**Kick-off: sonar training target, 21 inch**

The naval sonar school can rarely borrow a submarine to train against. It wants a battery-driven, torpedo-shaped underwater vehicle that plays the part: it sounds like a submarine, answers sonar pulses and tows an acoustic tail. We build six a year.

**At sea**
- 3 to 12 knots on 12 kW of propulsion, 80 N m at the propulsor's shaft. Two hours at 10 knots, or twelve at 3.
- 300 m depth, continuously immersed. Pitch up to 30 degrees.
- Water from 1,006 kg/m³ (brackish) to 1,025. If it stops, it must float up unaided and stay findable for three days, with lamp and aerials at least 250 mm above the hull.
- Sound from 25 Hz to 100 kHz.
- Each steering surface is to be driven with 35 N m. The tail pulls with up to 1 kN, and is changed from outside.

**On deck**
- The school's cradles take a 533.4 mm hull. Nothing may stand outside that circle, except in a gap 120 mm wide along the crown.
- At most 4.5 m long without the tail, and 800 kg out of the water.
- Lifting is by two M16 eyebolts to DIN 580.
- The cradle's latch grips a stud on the crown, centred 416 mm ahead of the stern's end: head 44 mm long and 22 wide, top 305 mm from the hull's axis. It loads the stud with up to 500 N from any side.
- The charger serves a 207 V battery.

**Money and shop**
Hull, drives and assembly should cost under €150,000 a vehicle, without battery, acoustics and navigation units. We are a casting and machining shop. Our lathe swings 420 mm, and our mill takes work up to 600 mm high.

The designer's answer:

**A pressure hull that our lathe can't swing**

At 300 m the sea presses with 1,025 × 9.81 × 300 = 3.0 MPa. On a 266.7 mm radius, a 10 mm wall carries 3.0 × 266.7 / 10 = 80 MPa. A356, heat-treated to T6, yields at 185 MPa, so a cast hull is possible.

The obvious hull is a bored aluminium tube, but 533 mm doesn't go on a lathe that swings 420. Rolled plate would avoid the lathe, but every port and lifting point would need a boss welded into a wall that works at 80 MPa. Sand castings bring their bosses with them, and at six a year plain patterns suit the cost aim. I cast the hull in A356 and finish it on the mill.

The mill's 600 mm of height then sets the lengths. The transmitter hull is 588 with its spigot, and fits. The battery needs 1,030 between joints and the stern's shell 730, so each of these is two castings, finished first and then girth-welded. The weld is softer than the casting, so the wall grows to about 14 there, and the stress falls to 57 MPa.

Five screwed joints separate stern, navigation, battery, transmitters, bulkhead and nose. A dry joint has a 468 mm spigot with two O-rings and ten M10 bolts. At depth the sea closes it with 3.0 × π × 266.7² = 670 kN, so the bolts mainly serve handling. Their pockets lie under flush bands.

The nose is flooded, because the 25 Hz transmitter has to work in water. Its dome carries no pressure. A glass laminate would be stiffer, but is slow handwork, so I have it thermoformed from 8 mm ABS, which passes sound nearly as water does.

**Quiet thrust beside a tow cable**

80 N m at 1,500 rpm is 12.6 kW. With a 5:1 gear the motor would need only 16 N m, but the teeth would sing inside the band that this vehicle must control. I take a frameless motor of 230 × 100 mm that gives the 80 N m directly.

An open propeller is simpler, but it would turn unguarded beside a cable. A pump-jet shields its rotor. Seven rotor blades work ahead of eight vanes, so no two blades meet vanes together. The inlet ring's crest is 418 mm across, which just passes our lathe.

The sea pushes on the 40 mm seal land with 3.8 kN, and I estimate the rotor's thrust at 1.3 kN. Both push forward, onto a pair of 7207 B bearings. With a catalogue rating of about 28 kN and an equivalent load of 0.57 × 5.1 = 2.9 kN, even one lasts some 10,000 hours. A silicon carbide face seal keeps the sea out. Oil and a pressure lip seal stand behind it.

**Steering where there is no room for a motor**

I put four blades behind the shroud. The jet leaves at 0.44 m³/s through 0.056 m², so at 7.8 m/s against 6.2 outside, and the blades' inner half gets 1.6 times the force that a flap in the free stream would. Stalled in that jet, a blade of 0.017 m² feels about 0.54 kN near mid-chord, 34 mm behind its stock: 18 N m. The 35 N m asked for covers that.

The actuators can't sit at the blades. They are 86 mm across, and the tail cone tapers from 160 to 112. They stand radially in the carrier, the stern's heavy ring, round the propeller shaft. Each drives a crank, and two push rods in the fin's boom turn the blade's stock. The arm is 10.5 mm, so at 25 degrees each pin carries 35,000 / (21 × cos 25°) = 1.8 kN. It acts about 4.9 mm from the root of a 10 mm pin, which gives 91 MPa.

Through a 100:1 strain-wave gear of 70% efficiency, a 0.5 N m motor would give just 35 N m, and leave nothing for the drag of the seal and the rods' pins. I take a 160:1 set of the same size, which gives 0.5 × 160 × 0.7 = 56 N m. The driver's current limit caps that at 50. The gear is rated at 40. If a blade jams, the full 50 put 2.6 kN on each pin and 91 × 50 / 35 = 130 MPa in it, and its stainless steel yields at about 200. Notch and fatigue at its fillet are to be worked out. The sea pushes each 20 mm output shaft inward with 0.95 kN, which one of its two angular-contact bearings takes.

The tail could leave through the hub, on the axis, but then it would hang in the jet and its noise. I put it on the end of the starboard boom, where a screwed sleeve frees it from outside. The price is 1 kN × 0.245 m = 245 N m of yaw, which the rudders hold with about 120 N at 2 m.

**Energy, weight and floating**

Eight 25.9 V modules in series give the charger's 207 V, and 23.2 kWh. They are the heaviest load, 140 kg, and hang on a welded rack of laser-cut 5052 sheet. Such racks come out untrue, so their ribs stand 4 mm clear of the hull's rings and bear on eccentric acetal skids, turned out to the bore and clamped. That is cheaper than machining a rack.

I estimate 698 kg and 697 litres. That leaves 16 to 17 kg of lift in the ocean and 3 in brackish water. Three steel plates set the trim. The decks lie 30 mm below the axis, so the vehicle rights itself.

**Leads, assembly, service**

Two power trunks run to starboard and a signal trunk to port, with keyed plugs at the modules and slack for a joint to stand 150 mm open. Pulling the outside arming plug opens both battery contactors. A separate 130 Wh battery feeds the recovery beacon.

The carrier is built up on the bench with actuators, shaft and motor, and the afterbody is screwed over them. Then come rotor, shroud and fins, and the modules from the stern forward. An actuator lifts out whole once its fin is off. The fins centre the shroud, so all four come off before the rotor can; I accept that for a tip gap of 0.8 mm.

**Check against the brief**

- 12 kW and 80 N m: the motor's rating; its cooling is to be worked out. 12 knots: a 1 kN tail leaves 0.3 kN of thrust, which the hull's skin friction alone takes. Missed, unless the rotor grows or the school names a lighter pull. Steering at 3: two elevators give 2 × 540 / 16 = 68 N against 160 N of lift, so depth-keeping is to be worked out, then tested.
- Endurance: if 12 knots takes all 12.6 kW, 10 knots takes 7.3 at the shaft. Two hours use 14.6 of 23.2 kWh, which leaves 8.6 for losses and sound. At 3 knots the shaft needs 0.2 kW, and twelve hours leave 1.7 kW for the rest. At the amplifiers' full 3.3 kW twelve hours are missed and two are tight, so the school must name their duty. Drag to be tested.
- 300 m: the plain wall is at 80 MPa, and yields at 2.3 times the depth, before it buckles. Round the charge port I estimate 138, so this is to be tested under pressure. The Doppler log's bore may close by 0.24 of its 0.28 mm play, which is too thin: the bore must be opened. How long the two anodes last immersed is to be worked out.
- Floating up: not shown: a mass 0.5% over the estimate takes the 3 kg in brackish water, and there is no drop weight. To be weighed and trimmed in a tank; without plates it has 8 kg.
- Three days findable: 72 of 130 Wh at 1 W, met. Lamp and aerials: their lens's lowest edge is 295 mm above the hull, met.
- 30 degrees of pitch: with the centre of gravity some 8 mm low, it takes 698 × 9.81 × 0.008 × 0.5 = 27 N m, or 14 of the elevators' 68 N, 2 m behind. Met on paper.
- 25 Hz to 100 kHz: three bought transmitter types cover it; to be tested in the hull.
- 35 N m a blade: the driver's cap of 50 leaves 15 N m for drag. At a friction of 0.1 the rods' four pins take 4 × 1,800 × 0.1 × 0.005 = 3.6, which leaves 11.4 for the seal. Met on paper; the drag is to be tested, since past 5 N m it takes the gear over its rated 40 whenever a blade needs its full 35. Then a larger gear is needed. Three square fits lie outside the encoder's loop and add a little lost motion.
- Tail: changed from outside, met. The plug bears 10 kN; the boom, cut away for the stock, is to be pulled with 1 kN.
- 533.4 mm circle: met. At 110 mm across and 5 mm high, the charge port's flat cover would stand out by 4 mm at its rim. It is 94 across and 4 high, which puts its rim √(262² + 47²) = 266.2 mm from the axis and the edge of its crown √(264² + 34²) = 266.2, inside the hull's 266.7. Only mast, stud and the upper boom beside it stand out, within the crown's gap.
- Length: 4.04 of 4.5 m with the tail's socket, met. Mass: 698 of 800 kg drained, met.
- Eyebolts: the aft one takes about 430 kg of its 700, met with a spreader bar that pulls both straight up.
- Latch stud: 500 N at the head's top and end puts 150 MPa in one M4 screw, of A4-70's 450, met. Head and place are as asked.
- 207 V: 8 × 25.9 = 207, met.
- €150,000: not costed; to be done before release. Sand castings, the ABS dome, sheet racks and catalogue gears and bearings serve it.

design.py (build123d, millimetres) builds the pieces and their assembly, and ends with product, the parts list, where each made piece names the folder of its shop programs. Its other words: bodies: what moves as one, the first standing still; joins: how the copies of a body hold; joints: a tree, each at 0 in the pose drawn; loops: pins that close a linkage; couples: gears, screws, belts and cables; cables: drawn only; order: each copy with the way it comes from, and how far; show: about six seconds of the product at work; stands: false if it is held, hung or bolted down; yearly: how many are made in a year; spec: the ratings, loads, sizes and flows of such a product; drives: what moves each axis; balances: it walks, flies, swims or balances. Part 1 of 5:

FILE: design.py
"""X is starboard, y forward, z up. A station is a distance forward of the tail cone's end. An angle round the hull runs from the top toward starboard."""
import functools
import math

from build123d import *


# Hull
R = 266.7
WALL, SONAR_WALL = 10, 12  # at 300 m the thinner bears 80 MPa, and buckles at over three times that depth; the scoop needs the thicker
JOINTS = (1330, 1690, 2720, 3280, 3410)  # stations of the five screwed joints
NAV_L, ENERGY_L, SONAR_L, BULKHEAD_L = (b - a for a, b in zip(JOINTS, JOINTS[1:]))
NOSE_L, NOSE_WALL = 350, 10
DOME_L, DOME_FLAT_R, DOME_WALL, DOME_DRAFT = 260, 150, 8, 3
DOME_SPIGOT, DOME_SEAT_R, DOME_PLAY, NOSE_RING_R = 26, R - 7, 0.2, 248  # the dome's bored rim goes over a pilot on the nose
DOME_SCREW_Y, DOME_SCREW_SINK, DOME_SCREW_ANGLES = 14, 1.1, [22.5 + 45 * k for k in range(8)]  # forward of its seam
SHOULDER = 1200  # station at which the afterbody reaches the full diameter
COLD_Y, COLD_SIZE, COLD_T, COLD_PAD_Z = 1140, (166, 190), 8, -233  # the inverter's seat on the wall that the sea cools

# Hull joint: a spigot with two O-rings, and ten bolts in pockets under a flush band
RING_BORE_R, SPIGOT_R, SPIGOT_L, SPIGOT_PLAY = 222, 234, 28, 0.15  # the rings that a rack passes are bored
SEAL_GROOVES, SEAL_GROOVE_W, SEAL_GROOVE_R = (6, 16), 6.3, 229.6  # a cord of 5.33, stretched 2%, is squeezed 17% and fills 80%
LEAD_IN, LEAD_IN_ANGLE = 4, 30  # at a socket's mouth
FLARE = LEAD_IN * math.tan(math.radians(LEAD_IN_ANGLE))
SOCKET_L, NOSE_SOCKET_L, RING_L, RING_TAPER = 42, 30, 62, 20
BOLTS, BOLT_R, BOLT_FLANGE, BOLT_THREAD, BOLT_L, BOLT_WASHER = 10, 250, 14, 20, 30, 2
INSERT_D, INSERT_L = 14, 16  # the bolts run in stainless inserts
BOLT_ANGLES = [(k + 0.5) * 360 / BOLTS for k in range(BOLTS)]
POCKET_L, POCKET_CUTTER_R, POCKET_CENTRE_R = 40, 45, 277  # the pockets have round floors
BAND_T, BAND_SEAT, BAND_PLAY, BAND_GAP = 4, BOLT_FLANGE + POCKET_L, 0.5, 0.15  # its two halves meet at crown and keel, where a gap of twice so many degrees floods the pockets
BAND_SCREW_Y, BAND_SCREW_ANGLE = -BAND_SEAT / 2, 85  # from the joint's face, and from the middle of a half
BAND_ANGLES = (90, -90)
BAND_SCREW_ANGLES = [middle + side * BAND_SCREW_ANGLE for middle in BAND_ANGLES for side in (-1, 1)]
DOWEL_ANGLE, DOWEL_DEPTH, DOWEL_HOLE = 180, 10, 8.3
RACK_SCREW_R, RACK_ANGLES = 228, [22.5 + 45 * k for k in range(8)]

# Girth welds: the afterbody and the energy module's hull are two castings each, short enough to stand in the mill
# Each casting is finished before welding; the joints' fits lie 350 or more from the weld. The bevels are filled and dressed flush, and left undrawn
WELD_LAND, LAND_L, LAND_TAPER, SEAT_STEP = 14, 10, 30, 3  # the weld is softer than the casting, and bears 57 MPa
BACKING_L, BACKING_T, BACKING_PLAY = 6, 6, 0.3  # a lip on the forward casting centres the aft one and backs the weld
STERN_SEAM_Y, STERN_SEAT_R, ENERGY_SEAT_R = 980, 241, R - WELD_LAND

# Stern joint: the carrier is built up on the bench with motor, shaft and actuators, and screwed to the afterbody
STERN_R, STERN_SPIGOT_L, STERN_PLAY, STERN_BORE_R, STERN_FLANGE = 156, 20, 0.06, 147, 28
STERN_GROOVES, STERN_GROOVE_W, STERN_GROOVE_R = (5.5, 12.5), 4, 153.65  # for a cord of 3
STERN_SCREWS, STERN_SCREW_R, STERN_GRIP, STERN_POCKET_D = 8, 168, 12, 18
STERN_INSERT_D, STERN_INSERT_L, STERN_THREAD = 12, 14, 17

# Navigation module; y from its aft joint
PORT_Y, WELL_D, WELL_FLOOR, BOSS_R, WELL_BOSS_D = 85, 56, 244, 224, 100
PORT_ANGLES = (75, 92)  # arming plug and data socket
DEPTH_ANGLE, DEPTH_FLOOR, DEPTH_D, DEPTH_EARS = -79, 250, 50, 35
EARTH_ANGLES, EARTH_SEAT = (106, -106), 260
LOG_Y, LOG_SEAT, LOG_D, LOG_FLANGE_D, LOG_SCREW_R = 170, 238, 114, 150, 66
LOG_BORE = LOG_D + 0.2  # it stays clear of the log's case when the sea squeezes the hull
LOG_BOSS_R = 190  # the boss carries the hull's hoop thrust round the log's well
WINDOW_Y, WINDOW_ANGLE, WINDOW_T, WINDOW_CORNER = (62, 276), 55, 5, 25
WINDOW_SCREWS = [(y, 180 + a) for y in (84, 254) for a in (-48, 48)]
WINDOW_PAD_R, WINDOW_BOSS_R = 246, 240  # behind the window's recess and its screws

# Mast; its origin is the middle of its foot's underside
MAST_Y, MAST_SEAT, MAST_FOOT_D, MAST_RAKE = 76, 252, 120, 13
MAST_CHORD, MAST_THICK, MAST_L = 90, 40, 328
MAST_BORE = 18.5  # the strobe's plug is threaded through it
MAST_SCREWS = [(x, y) for x in (-36, 36) for y in (-30, 30)]
PORT_GROOVE = (2, 1.15)  # for a cord of 1.5
MAST_SEAL, LENS_SEAL, DEPTH_SEAL = (22, 4, 2.3), (14, *PORT_GROOVE), (17, 4, 2.3)  # O-ring grooves: radius, width, depth
MAST_PORT_D, MAST_PORT_SEAT = 30, 238  # a penetrator shuts the hull under the mast
MAST_WAY_D, MAST_WAY_L, MAST_POCKET_L = 24, 230, 42  # the room of the lead's coil, and an upright pocket for its plug
MAST_SCREW_TOP = 263  # height of their heads above the hull's axis
LENS_H, LENS_BORE, MAST_CAP_H, LENS_SCREW_Y = 42, 22, 17, 31

# Energy module
GIRTH_SEAM_Y, GIRTH_SEAM = 565, 0.5  # the weld's distance from the module's aft joint, and the depth of the fine seam that is left there
FRAME_Y, FRAME_T, FRAME_LEAD_IN = 541, 16, 3  # a frame is cast in beside the weld
RAIL_ANGLES, RAIL_SIDE, RAIL_WALL, RAIL_SEAT = (138, -138), 30, 2, 254  # the battery's rack slides in on square tubes 2 below the rings' bores, bonded to cast flats
AFT_RAIL, FORWARD_RAIL = (85, 524), (568, 945)
CHARGE_Y, CHARGE_ANGLE = 86, -107
CHARGE_SEAT_D, CHARGE_SEAT_TOP, CHARGE_BORE = 120, 260, 80
CHARGE_PAD_D = CHARGE_SEAT_D + 16  # it carries the hull's hoop thrust round the port's well
CHARGE_COVER_D, CHARGE_SOCKET_X, CHARGE_FLOOR, CHARGE_SEAL_Z = 94, 25, 20, -5.5
CHARGE_BOSS_D, CHARGE_BOSS_R = 30, 205  # the cover's bolt runs in an insert in this blind boss
COVER_HUB_D, COVER_HUB_Z = 24, -16  # a hub under the cover spreads the bolt's pull
LIFT_Y, LIFT_SEAT_D, LIFT_SEAT_TOP, LIFT_BOSS_R = (142, 900), 40, 263, 214
LIFT_RECESS_W, LIFT_RECESS_ANGLE, LIFT_RECESS_DEPTH, LIFT_RECESS_FILLET = 32, 24, 2, 4  # across the crown at each lifting seat
EYE_PITCH, LIFT_THREAD = 2, 32  # for M16 eyebolts to DIN 580, whose shank is 27 long

# Transmitter module
SCOOP_FLOOR, SCOOP_PLATE, SCOOP_FRONT, HUMP_APEX, HUMP_LENGTH, SCOOP_HALF = 212, 32, 492, 370, 275, 200
PUCK_D, PUCK_SEAT, PUCK_H, PUCK_CROWN, HUMP_PUCK_Y = 130, 238, 20, 8, 255
PUCK_STEM, BLOCK_STEM = 36, 34
SCOOP_WEBS, SCOOP_WEB_T, SCOOP_WEB_R, SCOOP_WEB_Z = (300, 396), 28, 226, 122  # they carry the sea's pressure across the scoop's flat floor
SCOOP_SWEEP, SCOOP_LEAN, SCOOP_FILLETS, SCOOP_RIM = 30, (26, 6), (30, 42), 7  # the forward wall sweeps aft toward the flanks; lean and fillet of the hump's wall and of that one
HUMP_BOSS_D, HUMP_BOSS_R = 190, 204  # at 300 m the casting's peak stress is 124 MPa, two thirds of its yield
BLOCK_Y, BLOCK_D, BLOCK_H, BLOCK_SEAT = 432, 90, 45, 210
FLANK_Y, FLANK_ANGLES = 335, (90, -90)
ANODE_Y, ANODE_ANGLE, ANODE_D, ANODE_SEAT, ANODE_H = (48, 128), -101, 72, 256, 8

# Bulkhead and flooded nose
WEB = (66, 102)
HYDROPHONE_R, HYDROPHONE_PORT_R, HYDROPHONE_ANGLES = 150, 190, (45, 135, 225, 315)  # in the bow, and their leads' ports in the bulkhead
HYDROPHONE_D, HYDROPHONE_H, HYDROPHONE_STEM = 40, 36, 30
BUFFER_R, BUFFER_D, BUFFER_H, BUFFER_STUD, LOW_BAND_R = 180, 70, 30, 25, 150  # four buffers carry the 45 kg alone, with 0.2 MPa at 3 g
FOAM_R, FOAM_L, FOAM_CUP, FOAM_CLEAR, FOAM_BOSS_R, FOAM_SHOULDER = 198, 312, 37, 10, 110, 50
WET_R, WET_ANGLES, RELIEF_ANGLE, PINGER_ANGLE = 200, (22, -22), 68, -68
HATCH_Y, HATCH_ANGLE, HATCH_T, HATCH_CORNER = (122, 346), 47, 4, 14
PANE_Y, PANE_ANGLE, PANE_CORNER, PANE_PLAY = (132, 332), 26, 45, (0.5, 0.1)
NOSE_PUCK_Y, NOSE_PUCK_SEAT = 232, 233
HATCH_SCREWS = [(y, a) for y in (150, 310) for a in (-43, 43)]
HATCH_NOTCHES = (-27, 0, 27)
VENT_D, VENT_Y, VENT_GROOVE = 6, (NOSE_PUCK_Y - PUCK_D / 2 - 1, HATCH_Y[1] - 4), 2.5  # they flood the room under the window, and let the nose's air out
ACCESS_X, ACCESS_Y, ACCESS_SIZE = 118, 232, (60, 110)
MODEM_Y = 92
FLOOD_Y, FLOOD_D, FLOOD_ANGLES = 44, 12, (60, 120, 180, -120, -60)
KEEL_DRAINS = (100, 200, 300)  # of the same size
TOW_Y, TOW_SEAT, TOW_D = 44, 261, 36  # it takes the same eyebolt

# Pump-jet; these pieces are drawn at their stations
OUTLET, SHROUD_SEAM, SHROUD_CREST = 135, 270, 402
OUTLET_R, OUTLET_BORE_R, SEAM_R, SEAM_BORE_R, SEAM_SPIGOT_R, SEAM_SPIGOT_L = 160, 156, 193, 178, 184, 8
CREST_R, LIP_R, TUNNEL_R, TUNNEL = 209, 8, 185, (312, 380)
CONE_END_R, CONE_R, CONE_BORE_R, CONE_WEB, CONE_PILOT_R, CONE_SCREW_R = 56, 80, 36, 120, 65, 24
HUB_R, STATOR_FRONT, STATOR_WEB = 112, 316, 156
VANES, VANE_Y, VANE_CHORD, VANE_T, VANE_ANGLE, VANE_CAMBER = 8, 212, 104, 12, 4, 3  # they meet the rotor's swirl at 10 degrees
HUB_FOAM_END, HUB_FOAM_CUP = 306, (272, 26)  # of the foam in their hub, and its room for the rotor's nut
ROTOR_Y, ROTOR_WEB, ROTOR_RECESS_R, TIP_GAP = (318, 378), 358, 85, 0.8
ROTOR_BLADES, ROTOR_PITCH, ROTOR_DEPTH, ROTOR_CAMBER = 7, 275, 30, 1.5  # 0.44 m3/s and 1.3 kN at 1500 rpm and 12 knots
# The rotor sits on a cone of 1 in 10, which also leads the seals onto their land. Its nut's 120 N m press it on with 35 MPa, so that it drives 330 N m without the key.
LAND_R, TAPER, TAPER_START, ROTOR_WASHER_T = 20, 1 / 10, 320, 8
CARRIER_Y, CARRIER_R = (380, 600), (115, 180)
CAVITY_Y, CAVITY_R, MOTOR_FACE, CARTRIDGE_R = 460, 100, 588, 50
SUMP_Y, SUMP_R, SUMP_PROBE_R = 570, 122, 116  # what passes a seal gathers here, on a leak probe, before it can reach the motor
DRAIN_Y, DRAIN_D = (615, 642, 764), 12  # in the bottom of the motor's housing, on both sides of the stator
CARTRIDGE_Y, CARTRIDGE_SCREW_R, RETAINER_T, RETAINER_SCREW_R, RETAINER_SCREWS = (370, 450), 61, 6, 43, 6
TIGHT = 0.005  # on the radius of a bearing's seat, ground to k5
SEAT_Y, LIP_SEAL_Y, THRUST_Y = 394, (403, 410), 416  # oil fills the room between the two seals
COLLAR_Y, COLLAR_R = 413.5, 22  # the thrust bearings' shoulder
# The oil room opens into a jacket round the cartridge, between two O-rings; one plug on the carrier's cone fills it, and one opposite drains it.
JACKET_R, JACKET_END, CARTRIDGE_SEAL_Y, OIL_HOLE_Y = 52, 426, (384, 434), 398.5
OIL_PLUG_Y, OIL_ANGLES, OIL_SEAT, OIL_SEAT_D, OIL_THREAD, OIL_PITCH = 420, (45, 225), 119.5, 18, 10, 1
SHAFT_Y, NUT_THREAD_END, LOCK_THREAD_END = (278, 812.5), 315, 461
HUB_Y, HUB_BOSS_END, STACK_Y, STATOR_R, MOTOR_BORE_R, WINDING = (644, 750), 720, (650, 750), 115, 65, 20
HOUSING_END, HOUSING_R, HOUSING_BORE_R, HOUSING_FLANGE, MOTOR_SCREW_R = 780, 127, 111.5, (14, 143), 135
SHIELD_FACE, SHIELD_END, SHIELD_HUB_R, SHIELD_SCREW_R, FLOAT_Y, RESOLVER_Y, RESOLVER_L = 788, 816, 36, 121, 778, 797, 16
SKIRT_HOLE_Y, GLAND_R, GLAND_D = 615, 90, 32
KEYS = ROTOR_KEY, MOTOR_KEY, RESOLVER_KEY = (333, 10, 8, 22, 14), (682, 8, 7, 50, 11), (805, 4, 4, 12, 7.5)  # station; width, height, length to DIN 6885; the keyway's floor
KEY_PLAY = 0.3

# Fins, drawn as the upper one stands: z is the distance from the hull's axis
FIN_ANGLES = (0, 90, 180, 270)
BOOM_R, BOOM_END_R, BOOM_TAPER, CAP_START, CAP_PLAY = 22, 17, 62, 20, 0.5
BOOM_WAY_D, BOOM_WAY_L = 14.5, 40  # it runs on under the cap, so that the tail lead's plug passes the thread and lifts out
BOOM_Z = R - BOOM_R
BOOM_END_FLAT = 15  # the boom's inner side is flat over the blade, and rises to this far from its axis at its end
FIN_T = 34
ROOT_GAP = 1.5  # the cast root stands clear of shroud and hull, so that only the milled foot and pads bear
FAIRING_Y, FAIRING_EDGE_T, FAIRING_TOP = 487, 5, 186  # in the pump-jet's mouth the fin runs out to a thin edge
# Fin and boom are one skin: the boom is thickest over the blade, and sinks into the fin's flanks further forward. The upper one rises to its stud.
# A row: station; the boom's width, and its height over its axis; the fin's thickness; how far inside the axis their flanks meet; the row's sweep, in degrees.
AFT_ROWS = ((0, 2 * BOOM_END_R, BOOM_END_R, 4, 19, 0), (50, 44, 21, 7, 24, 0))
LONG_FIN = (*AFT_ROWS, (135, 48, BOOM_R, 14, 27, 0), (210, 48, BOOM_R, 26, 29, 0), (330, 47, BOOM_R, FIN_T, 30, 0), (430, 46, BOOM_R, FIN_T, 30, 40), (530, 46, BOOM_R, FIN_T, 30, 58),
            (590, 40, 21, 30, 30, 61), (625, 28, 18, 21, 30, 61), (644, 15, 12, 11, 30, 61), (652, 4, 6, 3, 30, 61))
UPPER_FIN = (*AFT_ROWS, (135, 50, 23, 14, 27, 0), (210, 50, 24, 26, 29, 0), (330, 47, 29, FIN_T, 32, 0), (430, 46, 30, FIN_T, 32, 28), (490, 46, 28, FIN_T, 32, 42), (516, 46, 21, FIN_T, 30, 45),
             (536, 38, 15, 28, 30, 45), (550, 22, 10, 16, 30, 45), (556, 4, 6, 3, 30, 45))
FIN_SECTIONS = 36
STOCK_Y, BLADE_Y, BLADE_T, BLADE_TIP, BLADE_GAP, BLADE_RANGE = 106, (14, 129), 24, 221, 3, 25  # the stock lies at a fifth of the chord, so the blade trails
STOCK_D, BUSH_D, SOCKET_DEPTH, CROSS_PIN_D, CROSS_PIN_Z, PIVOT_SEAT = 18, 20, 21, 4, 207, 72  # a square drives the blade, and the pin only keeps it on
SOCKET_PILOT = (13.5, SOCKET_DEPTH + 7)  # the broach's hole, with room for its chips
PADS, PAD_D, PAD_GRIP = ((240, 182), (350, 204)), 14, 26  # the fin's seats on the shroud
# The cap is screwed on from the inner side, on the bench, so that the boom's skin stays smooth.
CAP_SCREW_Y, CAP_SCREW_SEAT, FORWARD_SCREW_Y = (170, 282), BOOM_Z - 41, (462, 606)  # the stud's screws stand for the forward two on the upper fin
# The stock's room leaves little of the boom. The cap bridges it, screwed and dowelled on both sides, and carries the tail's pull and a knock with it.
BRIDGE_SCREW_Y, BRIDGE_SEAT, CAP_DOWEL_D, CAP_DOWEL_L = (56, 76), BOOM_Z - 10, 5, 16
CAP_DOWELS = [(12, 66), (0, 146)]
STUD_Y, STUD_SEAT, STUD_W, STUD_SCREW_Y = (330, 482), 269, 22, (376, 454)
STUD_HEAD_Y, STUD_TOP, STUD_BASE, STUD_TOE, STUD_SCREW_SEAT = (394, 438), 305, 282, 4, 276
ARM, PIN_D, PIN_L, PIN_FILLET = 10.5, 10, 8.5, 1  # two rods share a blade's 35 N m, with 1.8 kN on each pin, or 2.6 at the driver's cap of 50 N m
DISC_D, DISC_T, POCKET_FLOOR = 34, 6.7, BOOM_Z - 11
ROD_T, ROD_W, EYE_D, EYE_BORE, EYE_PLAY, ROD_PLAY, STOP_ANGLE = 8, 9, 17, 12, 0.6, 0.8, 28
ROD_Z, FIN_ROOM, CAP_ROOM = BOOM_Z - 3.1, 4.2, 6.2  # the rods run 1 mm clear of fin and cap
CONDUIT_X, CONDUIT_W, CONDUIT_DEPTH, PENETRATOR_Y, PENETRATOR_SEAT = -10, 6, 12, 578, 169  # the tail's lead is bedded in the cap, over the rods
CONDUIT_Z = BOOM_Z + CONDUIT_DEPTH - 2.5
BIGHT_Y, BIGHT_W, BIGHT_DEPTH = 532, 10, 34  # a slot in the fin holds that lead's slack

# Fin actuator, about its own axis: z is the distance from the hull's axis
ACT_Y, FOOT_D, FOOT_Z, ACT_SEAT, ACT_D, ACT_SCREW_R, FOOT_SCREW_SEAT = 505, 114, 127, 121, 86, 50, 131
NECK_D, NECK_TOP, SQUARE, SQUARE_L, COUPLING_Z, COUPLING_D, LOWER_BUSH_Z = 42, 145, 14, 14, 147, 27, 178
SHAFT_TOP = COUPLING_Z + SQUARE_L
CONDUIT = [(0, CAP_START - 4), (0, BOOM_WAY_L - 8), (CONDUIT_X, BRIDGE_SCREW_Y[0]), (CONDUIT_X, ACT_Y - 35), (0, ACT_Y - 14), (0, PENETRATOR_Y)]
SQUARE_PLAY, SEAL_W, SEAL_BACKING = 0.06, 5, 3
SEAL_Z = NECK_TOP - SEAL_W
OUT_BEARINGS, CUP_Z, GEAR_END, MOTOR_SCREW_PCD = (118.5, 128.5), 108, 74, 79
SPRING_H, SPRING_T, SPRING_SINK = 1.5, 0.5, 0.15  # a wave spring preloads the bearings with 100 N, the way the sea pushes; it is drawn this far into both its seats
SPLINE_OD, SPLINE_W, SPLINE_PCD, SPLINE_PD, CUP_L, CUP_PCD, CUP_BOSS, GENERATOR_HUB = 70, 7.5, 62, 50.8, 21.3, 24, 4.3, 4.7
SPLINE_Z, RATIO = CUP_Z - CUP_L, 160
CUP_PILOT_Z, CUP_THREAD, CUP_DRILLED = CUP_Z - 4, 6.8, 8
ENCODER_SEAT_D, ENCODER_SEAT_L = 4.02, 20  # reamed, so that the glued rod holds its magnet on the axis
SERVO_D, SERVO_WEB, SERVO_STACK_Z, SERVO_STACK, SERVO_END, SERVO_CAP_Z, SERVO_SCREW_R = 72, 68, 62.5, 10, 44, 40, 33
DRIVER_Z, DRIVER_SIZE, DRIVER_CORNER, DRIVER_T, DRIVER_SCREW_X, MAGNET_Z = 36, (48, 76), 6, 2.4, 19, 38.7
# An actuator lifts out of its bore whole, on the slack of its one lead, and is unplugged outside: board, plug and the motor's leads all lie within the bore.
LEAD_Y, LEAD_HOLE = 25.5, 6  # the phases leave through a bush in the cap forward, the Hall sensors' lead through one aft
SUPPLY_SOCKET, HALL_SOCKET_X, DRIVER_NOTCH = (16, 31), 12.5, (7, 27.5)  # the supply's plug lies across the board's forward end, in a notch, 6 clear of the propeller shaft
DRIVER_PEG = (SUPPLY_SOCKET[0] - 4.32, SUPPLY_SOCKET[1] + 1.5)  # of the Micro-Fit socket

# Towed tail
TERMINATION_L, RESTRICTOR_L, TAIL_D = 60, 110, 14
BOOM_THREAD, TAIL_COLLAR, TAIL_FACE, TAIL_SEAT, TAIL_PLUG_END, SLEEVE_THREAD = 18, 6, 20, 30, 56, 17  # aft of the boom's end
TAIL_WAY, TAIL_END = ((-180, 0), (-420, -22), (-950, -1), (-1460, 24)), (-2330, 48)  # stations and heights over the axis; it is far longer
NODE_Y, NODE_Z, NODE_SLOPE, ARRAY_D = -1780, 42, 2.5, 20  # the array's hose, aft of the node, is thicker than the tow cable
NODE = ((-200, 15), (-72, 21), (-70, 30), (-52, 32), (-44, 44), (42, 44), (46, 33), (64, 31), (66, 25), (130, ARRAY_D + 1))  # aft of its middle, and diameter: boot, collar, barrel, collar, boot

# Racks; y from their module's aft joint
PLATE_T, DECK_T, DECK_HALF, RIB_TOP, RIB_BOTTOM = 6, 8, 176, 90, -170
DECK_Z = -30  # the decks lie low, so that the vehicle rights itself
AIR_SLOT, AIR_SLOT_Z = (160, 70), -160
TAB_X, TAB_W, TAB_L, TAB_PLAY = 130, 40, 2.5, 0.4  # a deck's tabs place it in plate and rib for welding
# A welded rack strays by up to 3, so its ribs stand clear of the rings. It bears on eccentric skids, which are turned out to the forward ring's bore and clamped once it is in.
RIB_PLAY, SKID_D, SKID_L, SKID_GRIP, SKID_R, SKID_THROW = 4, 30, 32, 12, 206.9, 3
SKID_ANGLES = (*RAIL_ANGLES, 68, -68)
RIB_WINDOWS, DECK_WINDOW = ((30, (100, 84)), (-98, (100, 100))), (110, 320)  # heights and sizes; they save weight
FAN_SIZE, FAN_T, FAN_BORE, FAN_PITCH, FAN_SEATS = 92, 38, 88, 82.5, ((-50, 125), (50, 125))
TRUNK_X, TRUNK_Z, TRUNK_WAY_D, WAY_X, WAY_Z, WAY_D = 194, 32, 28, 79, 65, 36
TRUNKS = PLUS, MINUS, SIGNAL = (TRUNK_X, TRUNK_Z), (TRUNK_X, -TRUNK_Z), (-TRUNK_X, TRUNK_Z)
TRUNK_RIBS = 3  # the trunks pass all ribs but the foremost
RIB_WAYS, BRANCH_WAY = [(x, DECK_Z + z) for x in (-WAY_X, WAY_X) for z in (-WAY_Z, WAY_Z)], (165, -100)
AUXILIARY = (-165, -100)  # the connector of the fin drivers, or of the fans
PLATE_WAYS = [*RIB_WAYS, (-TRUNK_X, -TRUNK_Z), BRANCH_WAY]
NAV_DECK_L, SONAR_DECK_L, BATTERY_DECK_L = 256, 470, 476
TRIM_R, TRIM_HALF, TRIM_TOP, TRIM_T, TRIM_SCREWS = 219, 120, -130, 12, ((-60, -175), (60, -175))
# The vehicle weighs 698 kg and displaces 697 litres: it lies level with 17 kg of lift in the ocean, and still has 3 in brackish water, or 8 with its three plates out.
TRIM_AFT, TRIM_FORWARD = 1, 2  # plates on the battery's rack and on the bulkhead; their numbers are set in the tank
CASES = {  # width between the lugs, length, height
    "Inverter": (130, 190, 90), "Inertial unit": (180, 112, 125), "Vehicle computer": (250, 112, 90), "Converter": (220, 100, 50),
    "Amplifier": (270, 200, 105), "Acoustic processor": (250, 130, 95), "Battery module": (370, 155, 122),
    "Contactor": (56, 52, 60), "Main fuse": (70, 52, 60), "Branch fuses": (70, 52, 40), "Battery monitor": (150, 70, 36),
    "Emergency battery": (150, 70, 70), "Recovery beacon": (70, 48, 40), "Tail amplifier": (160, 60, 110)}
LUG, LUG_T, SOCKET_OUT = 16, 4, 14
NAV_UNITS = (("Inertial unit", 108, 1), ("Vehicle computer", 234, 1), ("Converter", 116, -1))  # name, y, above or below the deck
SONAR_UNITS = (("Amplifier", 160, -1), ("Amplifier", 395, -1), ("Amplifier", 176, 1), ("Acoustic processor", 356, 1))
SWITCHGEAR = (("Main fuse", WAY_Z), ("Contactor", 140), ("Contactor", -WAY_Z), ("Battery monitor", 0))  # name, height over the deck
BRANCHES = (("Branch fuses", WAY_Z),)
NAV_PLATE_UNITS = (*BRANCHES, ("Emergency battery", 0), ("Recovery beacon", -62), ("Tail amplifier", -120))
CARD_SIZE, CARD_T, CARD_HOLES, CARD_LIFT = (100, 64), 1.6, [(x, y) for x in (-45, 45) for y in (-27, 27)], 10
SAFETY_Y, PREAMP_Y = 240, 470
COMPUTER_SOCKET_X, BEACON_SOCKET_X, DECK_SOCKET_X = -24, -6, 26  # along the safety board's aft edge
NAV_PROBE_R, PROBE_PAD_R, NAV_PROBE_Y, ENERGY_PROBE_Y, SONAR_PROBE_Y = 243, 253, 272, (105, 920), (105, 445)  # each ring dams the bilge, so each bay has its own leak probes, on cast pads

PITCH = {3: 0.5, 4: 0.7, 5: 0.8, 6: 1, 8: 1.25, 10: 1.5, 12: 1.5, 14: 1.5, 16: 1.5, 20: 1.5, 24: 1.5, 32: 1.5}  # fine from M12 on
UP, DOWN = (Align.CENTER, Align.CENTER, Align.MIN), (Align.CENTER, Align.CENTER, Align.MAX)
FLIP = Rot(180, 0, 0)


# Places

def radial(y, angle, r, x=0):
    """On the hull, with z pointing outward."""
    return Rot(0, angle, 0) * Pos(x, y, r)


def axial(y, way=1, angle=0, r=0):
    """With z pointing forward (1) or aft (-1)."""
    return Rot(0, angle, 0) * Pos(0, y, r) * Rot(-90 * way, 0, 0)


def bolt_circle(y, way, r, count, first=0):
    return [axial(y, way, first + k * 360 / count, r) for k in range(count)]


def polar(z, r, count, first=0, way=1):
    """Round the z axis, with z pointing up (1) or down (-1)."""
    return [Rot(0, 0, first + k * 360 / count) * Pos(r, 0, z) * Rot(90 - 90 * way, 0, 0) for k in range(count)]


def lug_holes(name):
    width, length, _ = CASES[name]
    return [Pos(i * (width + LUG) / 2, j * (length / 2 - 10), LUG_T) for i in (-1, 1) for j in (-1, 1)]


def on_deck(y, side):
    return Pos(0, y, side * DECK_T / 2) * Rot(90 - 90 * side, 0, 0)


def on_plate(z):
    return Pos(0, SOCKET_L - PLATE_T, z) * Rot(90, 0, 0)


def carrier_r(y):
    return CARRIER_R[0] + (y - CARRIER_Y[0]) * (CARRIER_R[1] - CARRIER_R[0]) / (CARRIER_Y[1] - CARRIER_Y[0])


def cone_r(y):
    return CONE_END_R + (CONE_R - CONE_END_R) * y / OUTLET


def taper_r(y):
    return LAND_R - (ROTOR_WEB - y) * TAPER / 2


def skid_place(y, angle):
    """As drawn, its screw stands to one side of its axis, in the middle of the setting."""
    return axial(y, 1, angle, SKID_R) * Rot(0, 0, 0 if angle > 0 else 180)


# Sketches and features that several pieces share

def half_section(points, axis=Axis.Y):
    """A face to revolve, from points (along the axis, radius); a third number chamfers that corner."""
    corners = []
    for before, point, after in zip(points[-1:] + points[:-1], points, points[1:] + points[:1]):
        here = Vector(point[:2])
        corners += [here + (Vector(p[:2]) - here).normalized() * point[2] for p in (before, after)] if len(point) > 2 else [here]
    return Face(Wire.make_polygon([(c.Y, c.X, 0) if axis == Axis.Y else (c.Y, 0, c.X) for c in corners]))


def groove(start, width, r, root):
    return [(start, r), (start, root), (start + width, root), (start + width, r)]


def drill(places, *steps):
    """A hole down from each place, in steps of (diameter, depth)."""
    with Locations(*places):
        for d, depth in steps:
            Cylinder(d / 2, depth, align=DOWN, mode=Mode.SUBTRACT)


def tap(places, d, depth, pitch=None):
    """A blind thread, drilled three pitches deeper."""
    pitch = pitch or PITCH[d]
    drill(places, (d, depth), (d - pitch, depth + 3 * pitch))


def drill_point(place, d):
    with Locations(place):
        Cone(0, d / 2, 0.3 * d, align=DOWN, mode=Mode.SUBTRACT)


def countersink(places, d, depth, above=0):
    """The seat of an ISO 10642 screw whose head lies at each place."""
    drill(places, (d * 1.1, depth))
    with Locations(*[place * Pos(0, 0, above) for place in places]):
        Cone(0, 1.12 * d + above, 1.12 * d + above, align=DOWN, mode=Mode.SUBTRACT)


def lead_in(place, d):
    """At a bore's mouth, for an O-ring or a skid."""
    with Locations(place):
        Cone(d / 2 - 1, d / 2 + 1, 2, align=DOWN, mode=Mode.SUBTRACT)


def square_end(z, way):
    """Four flats on a shaft, from this height up (1) or down (-1)."""
    with Locations(*polar(z, (SQUARE - SQUARE_PLAY) / 2 + 5, 4, way=way)):
        Box(10, 20, 2 * SQUARE_L, align=UP, mode=Mode.SUBTRACT)


def well(y, angle, d, floor):
    drill([radial(y, angle, R + 1)], (d, R + 1 - floor))


def boss(y, angle, d, inner=BOSS_R):
    """A boss on the inside of a cast shell; the foundry's fillet at its root is left out."""
    with BuildPart(mode=Mode.PRIVATE) as stub:
        with Locations(radial(y, angle, inner)):
            Cylinder(d / 2, R - inner, align=UP)
        with Locations(axial(SOCKET_L + 2)):
            Cylinder(R - 8, y + d, align=UP, mode=Mode.INTERSECT)
    add(stub.part)


def panel(span, half_angle, outer, inner, corner=0):
    """A part of a cylinder, about the top, with radial edges."""
    with BuildPart(mode=Mode.PRIVATE) as part:
        revolve(half_section([(span[0], inner), (span[0], outer), (span[1], outer), (span[1], inner)]).rotate(Axis.Y, -90 - half_angle), Axis.Y, 2 * half_angle)
        if corner:
            fillet([e for e in part.edges().filter_by(GeomType.LINE) if abs(e.length - (outer - inner)) < 0.01], corner)
    return part.part


def recess(span, half_angle, depth, corner):
    """A panel's cast recess, with 1 mm round the panel."""
    return panel((span[0] - 1, span[1] + 1), half_angle + 0.25, R + 2, R - depth, corner)


def socket_outline(end=RING_L, depth=SOCKET_L):
    return [(0, R), (0, SPIGOT_R + FLARE), (LEAD_IN, SPIGOT_R), (depth, SPIGOT_R), (depth, RING_BORE_R), (end, RING_BORE_R)]


def weld_seat(y, r):
    """The aft casting's end at a girth weld, from the inside out."""
    return [(y - BACKING_L - 1, r - SEAT_STEP), (y - BACKING_L - 1, r), (y, r)]


def weld_lip(y, r):
    """The forward casting's end, from the outside in."""
    return [(y, r - BACKING_PLAY), (y - BACKING_L, r - BACKING_PLAY, 1), (y - BACKING_L, r - BACKING_T), (y + LAND_L, r - BACKING_T)]


def stern_screws(y, way):
    return bolt_circle(y, way, STERN_SCREW_R, STERN_SCREWS, 180 / STERN_SCREWS)


def spigot_outline(y):
    r = SPIGOT_R - SPIGOT_PLAY
    grooves = [p for at in SEAL_GROOVES for p in groove(y + at, SEAL_GROOVE_W, r, SEAL_GROOVE_R)]
    return [(y + SPIGOT_L, RING_BORE_R), (y + SPIGOT_L, r, 1.5), *grooves[::-1], (y, r), (y, R)]


def socket_ring(wall=WALL):
    return [*socket_outline(), (RING_L + RING_TAPER, R - wall)]


def spigot_ring(y, wall=WALL):
    """Its taper leads a rack's skids into its bore."""
    return [(y - RING_L - RING_TAPER, R - wall), (y - RING_L, RING_BORE_R), *spigot_outline(y)]


def socket_holes(rack=True):
    tap([axial(0, -1, a, BOLT_R) for a in BOLT_ANGLES], INSERT_D, BOLT_THREAD)
    drill([axial(0, -1, DOWEL_ANGLE, BOLT_R)], (DOWEL_HOLE, DOWEL_DEPTH + 2))
    if rack:
        lead_in(axial(SOCKET_L, -1), 2 * RING_BORE_R)
        tap([axial(SOCKET_L, -1, a, RACK_SCREW_R) for a in RACK_ANGLES], 6, 12)


def bolt_pockets(y):
    revolve(half_section(groove(y - BAND_SEAT, BAND_SEAT + 1, R + 1, R - BAND_T)), Axis.Y, mode=Mode.SUBTRACT)
    tap([radial(y + BAND_SCREW_Y, a, R - BAND_T) for a in BAND_SCREW_ANGLES], 5, 10)
    drill([axial(y - BOLT_FLANGE, 1, a, POCKET_CENTRE_R) for a in BOLT_ANGLES], (2 * POCKET_CUTTER_R, POCKET_L))
    drill([axial(y, 1, a, BOLT_R) for a in BOLT_ANGLES], (11, BOLT_FLANGE))
    drill([axial(y, 1, DOWEL_ANGLE, BOLT_R)], (7.98, DOWEL_DEPTH))


def face_groove(place, r, width, depth):
    add(Solid.revolve(half_section([(-depth, r - width / 2), (-depth, r + width / 2), (0, r + width / 2), (0, r - width / 2)], Axis.Z), 360, Axis.Z).moved(place), mode=Mode.SUBTRACT)


def foil(chord, thick, camber=0.0, edge=1.5):
    """A section along x with its nose at +x: a four-digit NACA thickness, and a round trailing edge."""
    def side(s, way):
        half = 5 * (0.2969 * math.sqrt(s) - 0.126 * s - 0.3516 * s**2 + 0.2843 * s**3 - 0.1036 * s**4) * (thick - 0.6 * edge) + edge * s
        return (chord / 2 - s * (chord - edge), 4 * camber * s * (1 - s) + way * half)
    steps = [1 - math.cos(k * math.pi / 20) for k in range(1, 11)]
    points = [side(s, 1) for s in steps[::-1]] + [side(0, 1)] + [side(s, -1) for s in steps]
    return Face(Wire([Edge.make_spline([Vector(p) for p in points]), Edge.make_three_point_arc(points[-1], (-chord / 2, 0), points[0])]))


# Hull

def afterbody_solid(start, end, less=0):
    """The afterbody's form between two stations, or its room inside: one arc from the carrier's cone to the full diameter."""
    with BuildPart(mode=Mode.PRIVATE) as form:
        with BuildSketch():
            with BuildLine():
                TangentArc((R - less, SHOULDER), (CARRIER_R[1] - less, CARRIER_Y[1]), tangent=(0, -1))
                Polyline((CARRIER_R[1] - less, CARRIER_Y[1]), (0, CARRIER_Y[1]), (0, JOINTS[0]), (R - less, JOINTS[0]), (R - less, SHOULDER))
            make_face()
            with Locations((0, start)):
                Rectangle(2 * R, end - start, align=(Align.MIN, Align.MIN), mode=Mode.INTERSECT)
        revolve(axis=Axis.Y)
    return form.part


def afterbody_room(stock=0):
    """As cast: with a flange for the stern's screws, and the weld's land."""
    aft, lip, rim = CARRIER_Y[1], CARRIER_Y[1] + STERN_FLANGE, STERN_R + 2 * RING_TAPER
    with BuildPart(mode=Mode.PRIVATE) as room:
        add(afterbody_solid(aft, STERN_SEAM_Y, WALL))
        revolve(half_section([(aft, STERN_R - stock), (lip - stock / 2, STERN_R - stock), (lip + RING_TAPER, rim), (aft, rim)]), Axis.Y, mode=Mode.SUBTRACT)
        with Locations(axial(aft)):
            Cylinder(STERN_SEAT_R - SEAT_STEP, STERN_SEAM_Y - aft, align=UP, mode=Mode.INTERSECT)
    return room.part


def make_afterbody():
    aft = CARRIER_Y[1]
    with BuildPart() as shell:
        add(afterbody_solid(aft, STERN_SEAM_Y))
        add(afterbody_room(), mode=Mode.SUBTRACT)
        revolve(half_section([(aft, 0), (aft, STERN_R + FLARE), (aft + LEAD_IN, STERN_R), (aft + LEAD_IN, 0)]), Axis.Y, mode=Mode.SUBTRACT)
        drill([axial(STERN_SEAM_Y)], (2 * STERN_SEAT_R, BACKING_L + 1))
        tap(stern_screws(aft, -1), STERN_INSERT_D, STERN_THREAD)
        drill([axial(aft, -1, DOWEL_ANGLE, STERN_SCREW_R)], (DOWEL_HOLE, DOWEL_DEPTH + 2))
    return shell.part


def shoulder_room():
    """As cast: with the weld's land, the cold plate's pad and the spigot's ring."""
    seam, end, bore = STERN_SEAM_Y, JOINTS[0], STERN_SEAT_R - BACKING_T
    with BuildPart(mode=Mode.PRIVATE) as room:
        add(afterbody_solid(seam, end, WALL))
        revolve(half_section([(seam, bore), (seam + LAND_L, bore), (seam + LAND_L + 2 * LAND_TAPER, R), (seam, R)]), Axis.Y, mode=Mode.SUBTRACT)
        revolve(half_section([*spigot_ring(end), (end - RING_L - RING_TAPER, R)]), Axis.Y, mode=Mode.SUBTRACT)
        with Locations((0, COLD_Y, COLD_PAD_Z)):
            Box(2 * R, COLD_SIZE[1] + 10, 30, align=DOWN, mode=Mode.SUBTRACT)
    return room.part


def make_shoulder():
    seam, end = STERN_SEAM_Y, JOINTS[0]
    with BuildPart() as shell:
        add(afterbody_solid(seam, end))
        add(shoulder_room(), mode=Mode.SUBTRACT)
        revolve(half_section(weld_lip(seam, STERN_SEAT_R)), Axis.Y)
        revolve(half_section(spigot_ring(end)), Axis.Y)
        bolt_pockets(end)
    return shell.part


def make_joint_band():
    """One half, about the top; y from the joint's face."""
    with BuildPart() as band:
        add(panel((BAND_PLAY - BAND_SEAT, -BAND_PLAY), 90 - BAND_GAP, R, R - BAND_T))
        countersink([radial(BAND_SCREW_Y, side * BAND_SCREW_ANGLE, R) for side in (-1, 1)], 5, BAND_T + 1)
    return band.part


def make_cold_plate():
    """Bedded on the shoulder's pad in epoxy that conducts heat."""
    with BuildPart() as plate:
        with BuildSketch():
            RectangleRounded(*COLD_SIZE, 4)
        extrude(amount=-COLD_T)
        drill([p * Pos(0, 0, -LUG_T) for p in lug_holes("Inverter")], (6, COLD_T))
    return plate.part


def nav_bosses():
    add(panel((WINDOW_Y[0] - 8, WINDOW_Y[1] + 8), WINDOW_ANGLE + 3, R - 8, WINDOW_PAD_R).rotate(Axis.Y, 180))
    for y, angle in WINDOW_SCREWS:
        boss(y, angle, 24, WINDOW_BOSS_R)
    boss(NAV_PROBE_Y, 180, 26, NAV_PROBE_R)
    boss(LOG_Y, 180, LOG_FLANGE_D + 30, LOG_BOSS_R)
    boss(MAST_Y, 0, MAST_FOOT_D + 22)
    boss(PORT_Y, DEPTH_ANGLE, 104)
    for angle in PORT_ANGLES:
        boss(PORT_Y, angle, WELL_BOSS_D)
    for angle in EARTH_ANGLES:
        boss(PORT_Y, angle, 34, 234)


def window_recess():
    channel = recess((LOG_Y - 5, LOG_Y + 5), WINDOW_ANGLE, WINDOW_T + 3, 0)  # lets the air out of the log's well
    add((recess(WINDOW_Y, WINDOW_ANGLE, WINDOW_T, WINDOW_CORNER) + channel).rotate(Axis.Y, 180), mode=Mode.SUBTRACT)


def make_navigation_hull():
    with BuildPart() as hull:
        revolve(half_section([*socket_ring(), *spigot_ring(NAV_L)]), Axis.Y)
        nav_bosses()
        window_recess()
        socket_holes()
        bolt_pockets(NAV_L)
        well(MAST_Y, 0, MAST_FOOT_D, MAST_SEAT)
        well(MAST_Y, 0, MAST_PORT_D, MAST_PORT_SEAT)
        well(MAST_Y, 0, 16, BOSS_R - 4)
        face_groove(radial(MAST_Y, 0, MAST_SEAT), *MAST_SEAL)
        tap([radial(MAST_Y + y, 0, MAST_SEAT, x) for x, y in MAST_SCREWS], 6, 12)
        well(LOG_Y, 180, LOG_FLANGE_D + 2, LOG_SEAT)
        well(LOG_Y, 180, LOG_BORE, LOG_BOSS_R - 4)
        lead_in(radial(LOG_Y, 180, LOG_SEAT), LOG_BORE)
        tap([radial(LOG_Y, 180, 0) * p for p in polar(LOG_SEAT, LOG_SCREW_R, 6)], 5, 11)
        tap([radial(y, a, R - WINDOW_T) for y, a in WINDOW_SCREWS], 5, 9)
        for angle in PORT_ANGLES:
            well(PORT_Y, angle, WELL_D, WELL_FLOOR)
            well(PORT_Y, angle, 16, BOSS_R - 4)
        with BuildSketch(Plane(radial(PORT_Y, DEPTH_ANGLE, DEPTH_FLOOR))):
            Circle(DEPTH_D / 2 + 1)
            SlotCenterToCenter(2 * DEPTH_EARS, 20, rotation=90)
        extrude(amount=R - DEPTH_FLOOR + 1, mode=Mode.SUBTRACT)
        well(PORT_Y, DEPTH_ANGLE, 20, BOSS_R - 4)
        tap([radial(PORT_Y + y, DEPTH_ANGLE, DEPTH_FLOOR) for y in (-DEPTH_EARS, DEPTH_EARS)], 6, 12)
        for angle in EARTH_ANGLES:
            well(PORT_Y, angle, 14, EARTH_SEAT)
            tap([radial(PORT_Y, angle, EARTH_SEAT)], 6, 12)
    return hull.part


def make_log_window():
    with BuildPart() as window:
        add(panel(WINDOW_Y, WINDOW_ANGLE, R, R - WINDOW_T, WINDOW_CORNER).rotate(Axis.Y, 180))
        countersink([radial(y, a, R) for y, a in WINDOW_SCREWS], 5, WINDOW_T + 1)
    return window.part


def lifting_recess(y):
    with BuildPart(mode=Mode.PRIVATE) as hollow:
        add(panel((y - LIFT_RECESS_W / 2, y + LIFT_RECESS_W / 2), LIFT_RECESS_ANGLE, R + 2 * LIFT_RECESS_FILLET, R - LIFT_RECESS_DEPTH))
        outside = hollow.faces().filter_by(GeomType.CYLINDER).sort_by(SortBy.AREA)[-1]
        fillet(hollow.edges() - outside.edges(), LIFT_RECESS_FILLET)
    return hollow.part


def frame_outline(stock=0):
    """Its flanks lead the skids onto its bore."""
    aft, front, slope = FRAME_Y - FRAME_T / 2, FRAME_Y + FRAME_T / 2, FRAME_LEAD_IN + stock
    flank, bore, land = RING_BORE_R + FRAME_LEAD_IN, RING_BORE_R - stock, ENERGY_SEAT_R - SEAT_STEP
    return [(aft - 7, R - WALL), (aft, land), (aft, flank), (aft + slope, bore), (front - slope, bore), (front, flank), (front, land - 4), (front + 4, land)]


def energy_bosses(k, span):
    """What both halves have: a lifting point with a pad under its recess, a leak probe's pad, and the rails' flats."""
    half = LIFT_RECESS_W / 2 + 8
    add(panel((LIFT_Y[k] - half, LIFT_Y[k] + half), LIFT_RECESS_ANGLE + 2, R - 8, R - WALL - LIFT_RECESS_DEPTH))
    boss(LIFT_Y[k], 0, LIFT_SEAT_D + 14, LIFT_BOSS_R)
    boss(ENERGY_PROBE_Y[k], 180, 24, PROBE_PAD_R)
    with Locations(*[radial(sum(span) / 2, angle, RAIL_SEAT) for angle in RAIL_ANGLES]):
        Box(RAIL_SIDE + 4, span[1] - span[0], WALL / 2, align=UP)


def aft_energy_bosses():
    energy_bosses(0, (RING_L, FRAME_Y))
    for d, inner in ((CHARGE_PAD_D, BOSS_R), (CHARGE_BOSS_D, CHARGE_BOSS_R)):
        boss(CHARGE_Y, CHARGE_ANGLE, d, inner)


def forward_energy_bosses():
    energy_bosses(1, (GIRTH_SEAM_Y + LAND_L, ENERGY_L - RING_L))

def lifting_point(y):
    add(lifting_recess(y), mode=Mode.SUBTRACT)
    well(y, 0, LIFT_SEAT_D, LIFT_SEAT_TOP)
    tap([radial(y, 0, LIFT_SEAT_TOP)], 16, LIFT_THREAD, EYE_PITCH)


def make_aft_energy_hull():
    """Cast, since the lathe cannot swing a forged tube of this size."""
    floor = radial(CHARGE_Y, CHARGE_ANGLE, CHARGE_SEAT_TOP - CHARGE_FLOOR)
    with BuildPart() as hull:
        revolve(half_section([*socket_ring(), *frame_outline(), *weld_seat(GIRTH_SEAM_Y, ENERGY_SEAT_R), (GIRTH_SEAM_Y, R, GIRTH_SEAM)]), Axis.Y)
        aft_energy_bosses()
        socket_holes()
        lifting_point(LIFT_Y[0])
        well(CHARGE_Y, CHARGE_ANGLE, CHARGE_SEAT_D, CHARGE_SEAT_TOP)
        well(CHARGE_Y, CHARGE_ANGLE, CHARGE_BORE, CHARGE_SEAT_TOP - CHARGE_FLOOR)
        lead_in(radial(CHARGE_Y, CHARGE_ANGLE, CHARGE_SEAT_TOP), CHARGE_BORE)
        tap([floor], INSERT_D, BOLT_THREAD)
        drill([floor * Pos(CHARGE_SOCKET_X, 0)], (16, CHARGE_FLOOR))
    return hull.part


def make_forward_energy_hull():
    with BuildPart() as hull:
        revolve(half_section([(GIRTH_SEAM_Y, R, GIRTH_SEAM), *weld_lip(GIRTH_SEAM_Y, ENERGY_SEAT_R), (GIRTH_SEAM_Y + LAND_L + LAND_TAPER, R - WALL), *spigot_ring(ENERGY_L)]), Axis.Y)
        forward_energy_bosses()
        bolt_pockets(ENERGY_L)
        lifting_point(LIFT_Y[1])
    return hull.part


def rail(span):
    with BuildSketch() as section:
        Rectangle(RAIL_SIDE, RAIL_SIDE)
        offset(amount=-RAIL_WALL, mode=Mode.SUBTRACT)
    extrude(section.sketch, span[1] - span[0])


def make_aft_rail():
    with BuildPart() as tube:
        rail(AFT_RAIL)
    return tube.part


def make_forward_rail():
    """Its mitred end reaches over the weld's land."""
    with BuildPart() as tube:
        rail(FORWARD_RAIL)
        split(bisect_by=Plane((0, 0, RAIL_SIDE / 2), z_dir=(0, 1, 1)))
    return tube.part


def make_skid():
    with BuildPart() as skid:
        revolve(half_section([(0, 0), (0, SKID_D / 2, 1), (SKID_L, SKID_D / 2, 4), (SKID_L, 0)], Axis.Z), Axis.Z)
        drill([Pos(SKID_THROW, 0, SKID_L)], (14, SKID_L - SKID_GRIP), (9, SKID_L))
    return skid.part


def make_charge_cover():
    with BuildPart() as cover:
        r = CHARGE_BORE / 2 - 0.05
        revolve(half_section([(COVER_HUB_Z, 5.5), (COVER_HUB_Z, COVER_HUB_D / 2, 0.5), (-10, COVER_HUB_D / 2, 0.5), (-10, r, 1), *groove(CHARGE_SEAL_Z - 2, 4, r, 37.6), (0, r), (0, CHARGE_COVER_D / 2), (2, CHARGE_COVER_D / 2), (4, 34), (4, 17, 1), (-4, 17), (-4, 5.5)], Axis.Z), Axis.Z)
    return cover.part


def scoop_outline(z, aft=0, forward=0):
    """The scoop's plan: between the hump's parabolic bow and the bowed forward wall."""
    walls = [Edge.make_bezier((-SCOOP_HALF, apex - sweep, z), (0, apex + sweep, z), (SCOOP_HALF, apex - sweep, z)) for apex, sweep in ((HUMP_APEX - aft, HUMP_LENGTH), (SCOOP_FRONT + forward, SCOOP_SWEEP))]
    return Face(Wire([*walls, *(Edge.make_line(walls[0] @ end, walls[1] @ end) for end in (0, 1))]))


def scoop():
    """A trough across the crown, whose floor curves up into both walls; its rim is rounded."""
    with BuildPart(mode=Mode.PRIVATE) as hollow:
        loft([scoop_outline(SCOOP_FLOOR), scoop_outline(R + 4, *SCOOP_LEAN)], ruled=True)
        for foot, radius in zip((HUMP_APEX, SCOOP_FRONT), SCOOP_FILLETS):
            fillet(hollow.edges().sort_by_distance((0, foot, SCOOP_FLOOR))[0], radius)
    add(hollow.part, mode=Mode.SUBTRACT)
    skin = faces().filter_by(GeomType.CYLINDER).sort_by_distance((0, HUMP_PUCK_Y, R))[0]
    fillet([e for e in skin.edges() if e.distance_to(hollow.part) < 0.01 and hollow.part.distance_to(e @ 0.5) < 0.01], SCOOP_RIM)


def sonar_bosses():
    with BuildPart(mode=Mode.PRIVATE) as backing:
        extrude(scoop_outline(SCOOP_FLOOR - SCOOP_PLATE, 48, 10), R, dir=(0, 0, 1))
        with Locations(axial(SONAR_L / 2)):
            Cylinder(R - 6, SONAR_L, mode=Mode.INTERSECT)
    add(backing.part)
    with BuildSketch(Plane.XZ, mode=Mode.PRIVATE) as way:  # what the webs leave free for the rack; they run out toward the keel
        SlotCenterPoint((0, -R / 2), (0, 0), 2 * SCOOP_WEB_R)
        with Locations((0, SCOOP_WEB_Z)):
            Rectangle(2 * R, 2 * R, align=(Align.CENTER, Align.MAX), mode=Mode.INTERSECT)
        fillet(way.vertices().group_by(Axis.Y)[-1], 50)
    with BuildSketch(Plane.XZ, mode=Mode.PRIVATE) as web:
        Circle(R - 10)
        with Locations((0, SCOOP_FLOOR - 6)):
            Rectangle(2 * R, 2 * R, align=(Align.CENTER, Align.MAX), mode=Mode.INTERSECT)
        add(way.sketch_local, mode=Mode.SUBTRACT)
    for y in SCOOP_WEBS:
        extrude(Pos(0, y, 0) * web.sketch, SCOOP_WEB_T / 2, both=True)
    boss(HUMP_PUCK_Y, 0, HUMP_BOSS_D, HUMP_BOSS_R)
    for y in (sum(ANODE_Y) / 2, ANODE_Y[1]):
        boss(y, ANODE_ANGLE, ANODE_D + 18, 232)
    for angle in FLANK_ANGLES:
        boss(FLANK_Y, angle, WELL_BOSS_D)
    for y in SONAR_PROBE_Y:
        boss(y, 180, 24, PROBE_PAD_R)


def make_transmitter_hull():
    with BuildPart() as hull:
        revolve(half_section([*socket_ring(SONAR_WALL), *spigot_ring(SONAR_L, SONAR_WALL)]), Axis.Y)
        sonar_bosses()
        scoop()
        socket_holes()
        bolt_pockets(SONAR_L)
        well(HUMP_PUCK_Y, 0, PUCK_D + 1, PUCK_SEAT)
        well(HUMP_PUCK_Y, 0, 24, HUMP_BOSS_R - 4)
        well(BLOCK_Y, 0, BLOCK_D + 2, BLOCK_SEAT)
        well(BLOCK_Y, 0, 24, SCOOP_FLOOR - SCOOP_PLATE - 1)
        for angle in FLANK_ANGLES:
            well(FLANK_Y, angle, WELL_D, WELL_FLOOR)
            well(FLANK_Y, angle, 16, BOSS_R - 4)
        for y in ANODE_Y:
            well(y, ANODE_ANGLE, ANODE_D + 2, ANODE_SEAT)
            tap([radial(y, ANODE_ANGLE, ANODE_SEAT)], 8, 14)
    return hull.part


def make_bulkhead():
    with BuildPart() as bulkhead:
        revolve(half_section([*socket_outline(WEB[0]), (WEB[0], 0), (WEB[1], 0), (WEB[1], RING_BORE_R), *spigot_outline(BULKHEAD_L)]), Axis.Y)
        socket_holes(rack=False)
        bolt_pockets(BULKHEAD_L)
        ports = [(a, HYDROPHONE_PORT_R) for a in HYDROPHONE_ANGLES] + [(a, WET_R) for a in (*WET_ANGLES, RELIEF_ANGLE)]
        drill([axial(WEB[1], 1, a, r) for a, r in ports], (16, WEB[1] - WEB[0]))
        tap(bolt_circle(WEB[1], 1, BUFFER_R, 4), 10, BUFFER_STUD + 2)
        tap([axial(WEB[1], 1, PINGER_ANGLE, WET_R)], 8, 20)
        tap([Pos(x, 0, z) * axial(WEB[0], -1) for x, z in TRIM_SCREWS], 10, 20)
    return bulkhead.part


def nose_bosses():
    add(panel((HATCH_Y[0] - 8, HATCH_Y[1] + 4), HATCH_ANGLE + 2, R - 8, 246))
    boss(NOSE_PUCK_Y, 0, PUCK_D + 28, 214)
    boss(MODEM_Y, 0, WELL_D + 24)


def hatch_recess():
    add(recess(HATCH_Y, HATCH_ANGLE, HATCH_T, HATCH_CORNER), mode=Mode.SUBTRACT)


def nose_ring():
    """The wall thickens inward under the dome's pilot."""
    return [(NOSE_L - 2 * RING_TAPER, R - NOSE_WALL), (NOSE_L - RING_TAPER / 2, NOSE_RING_R)]
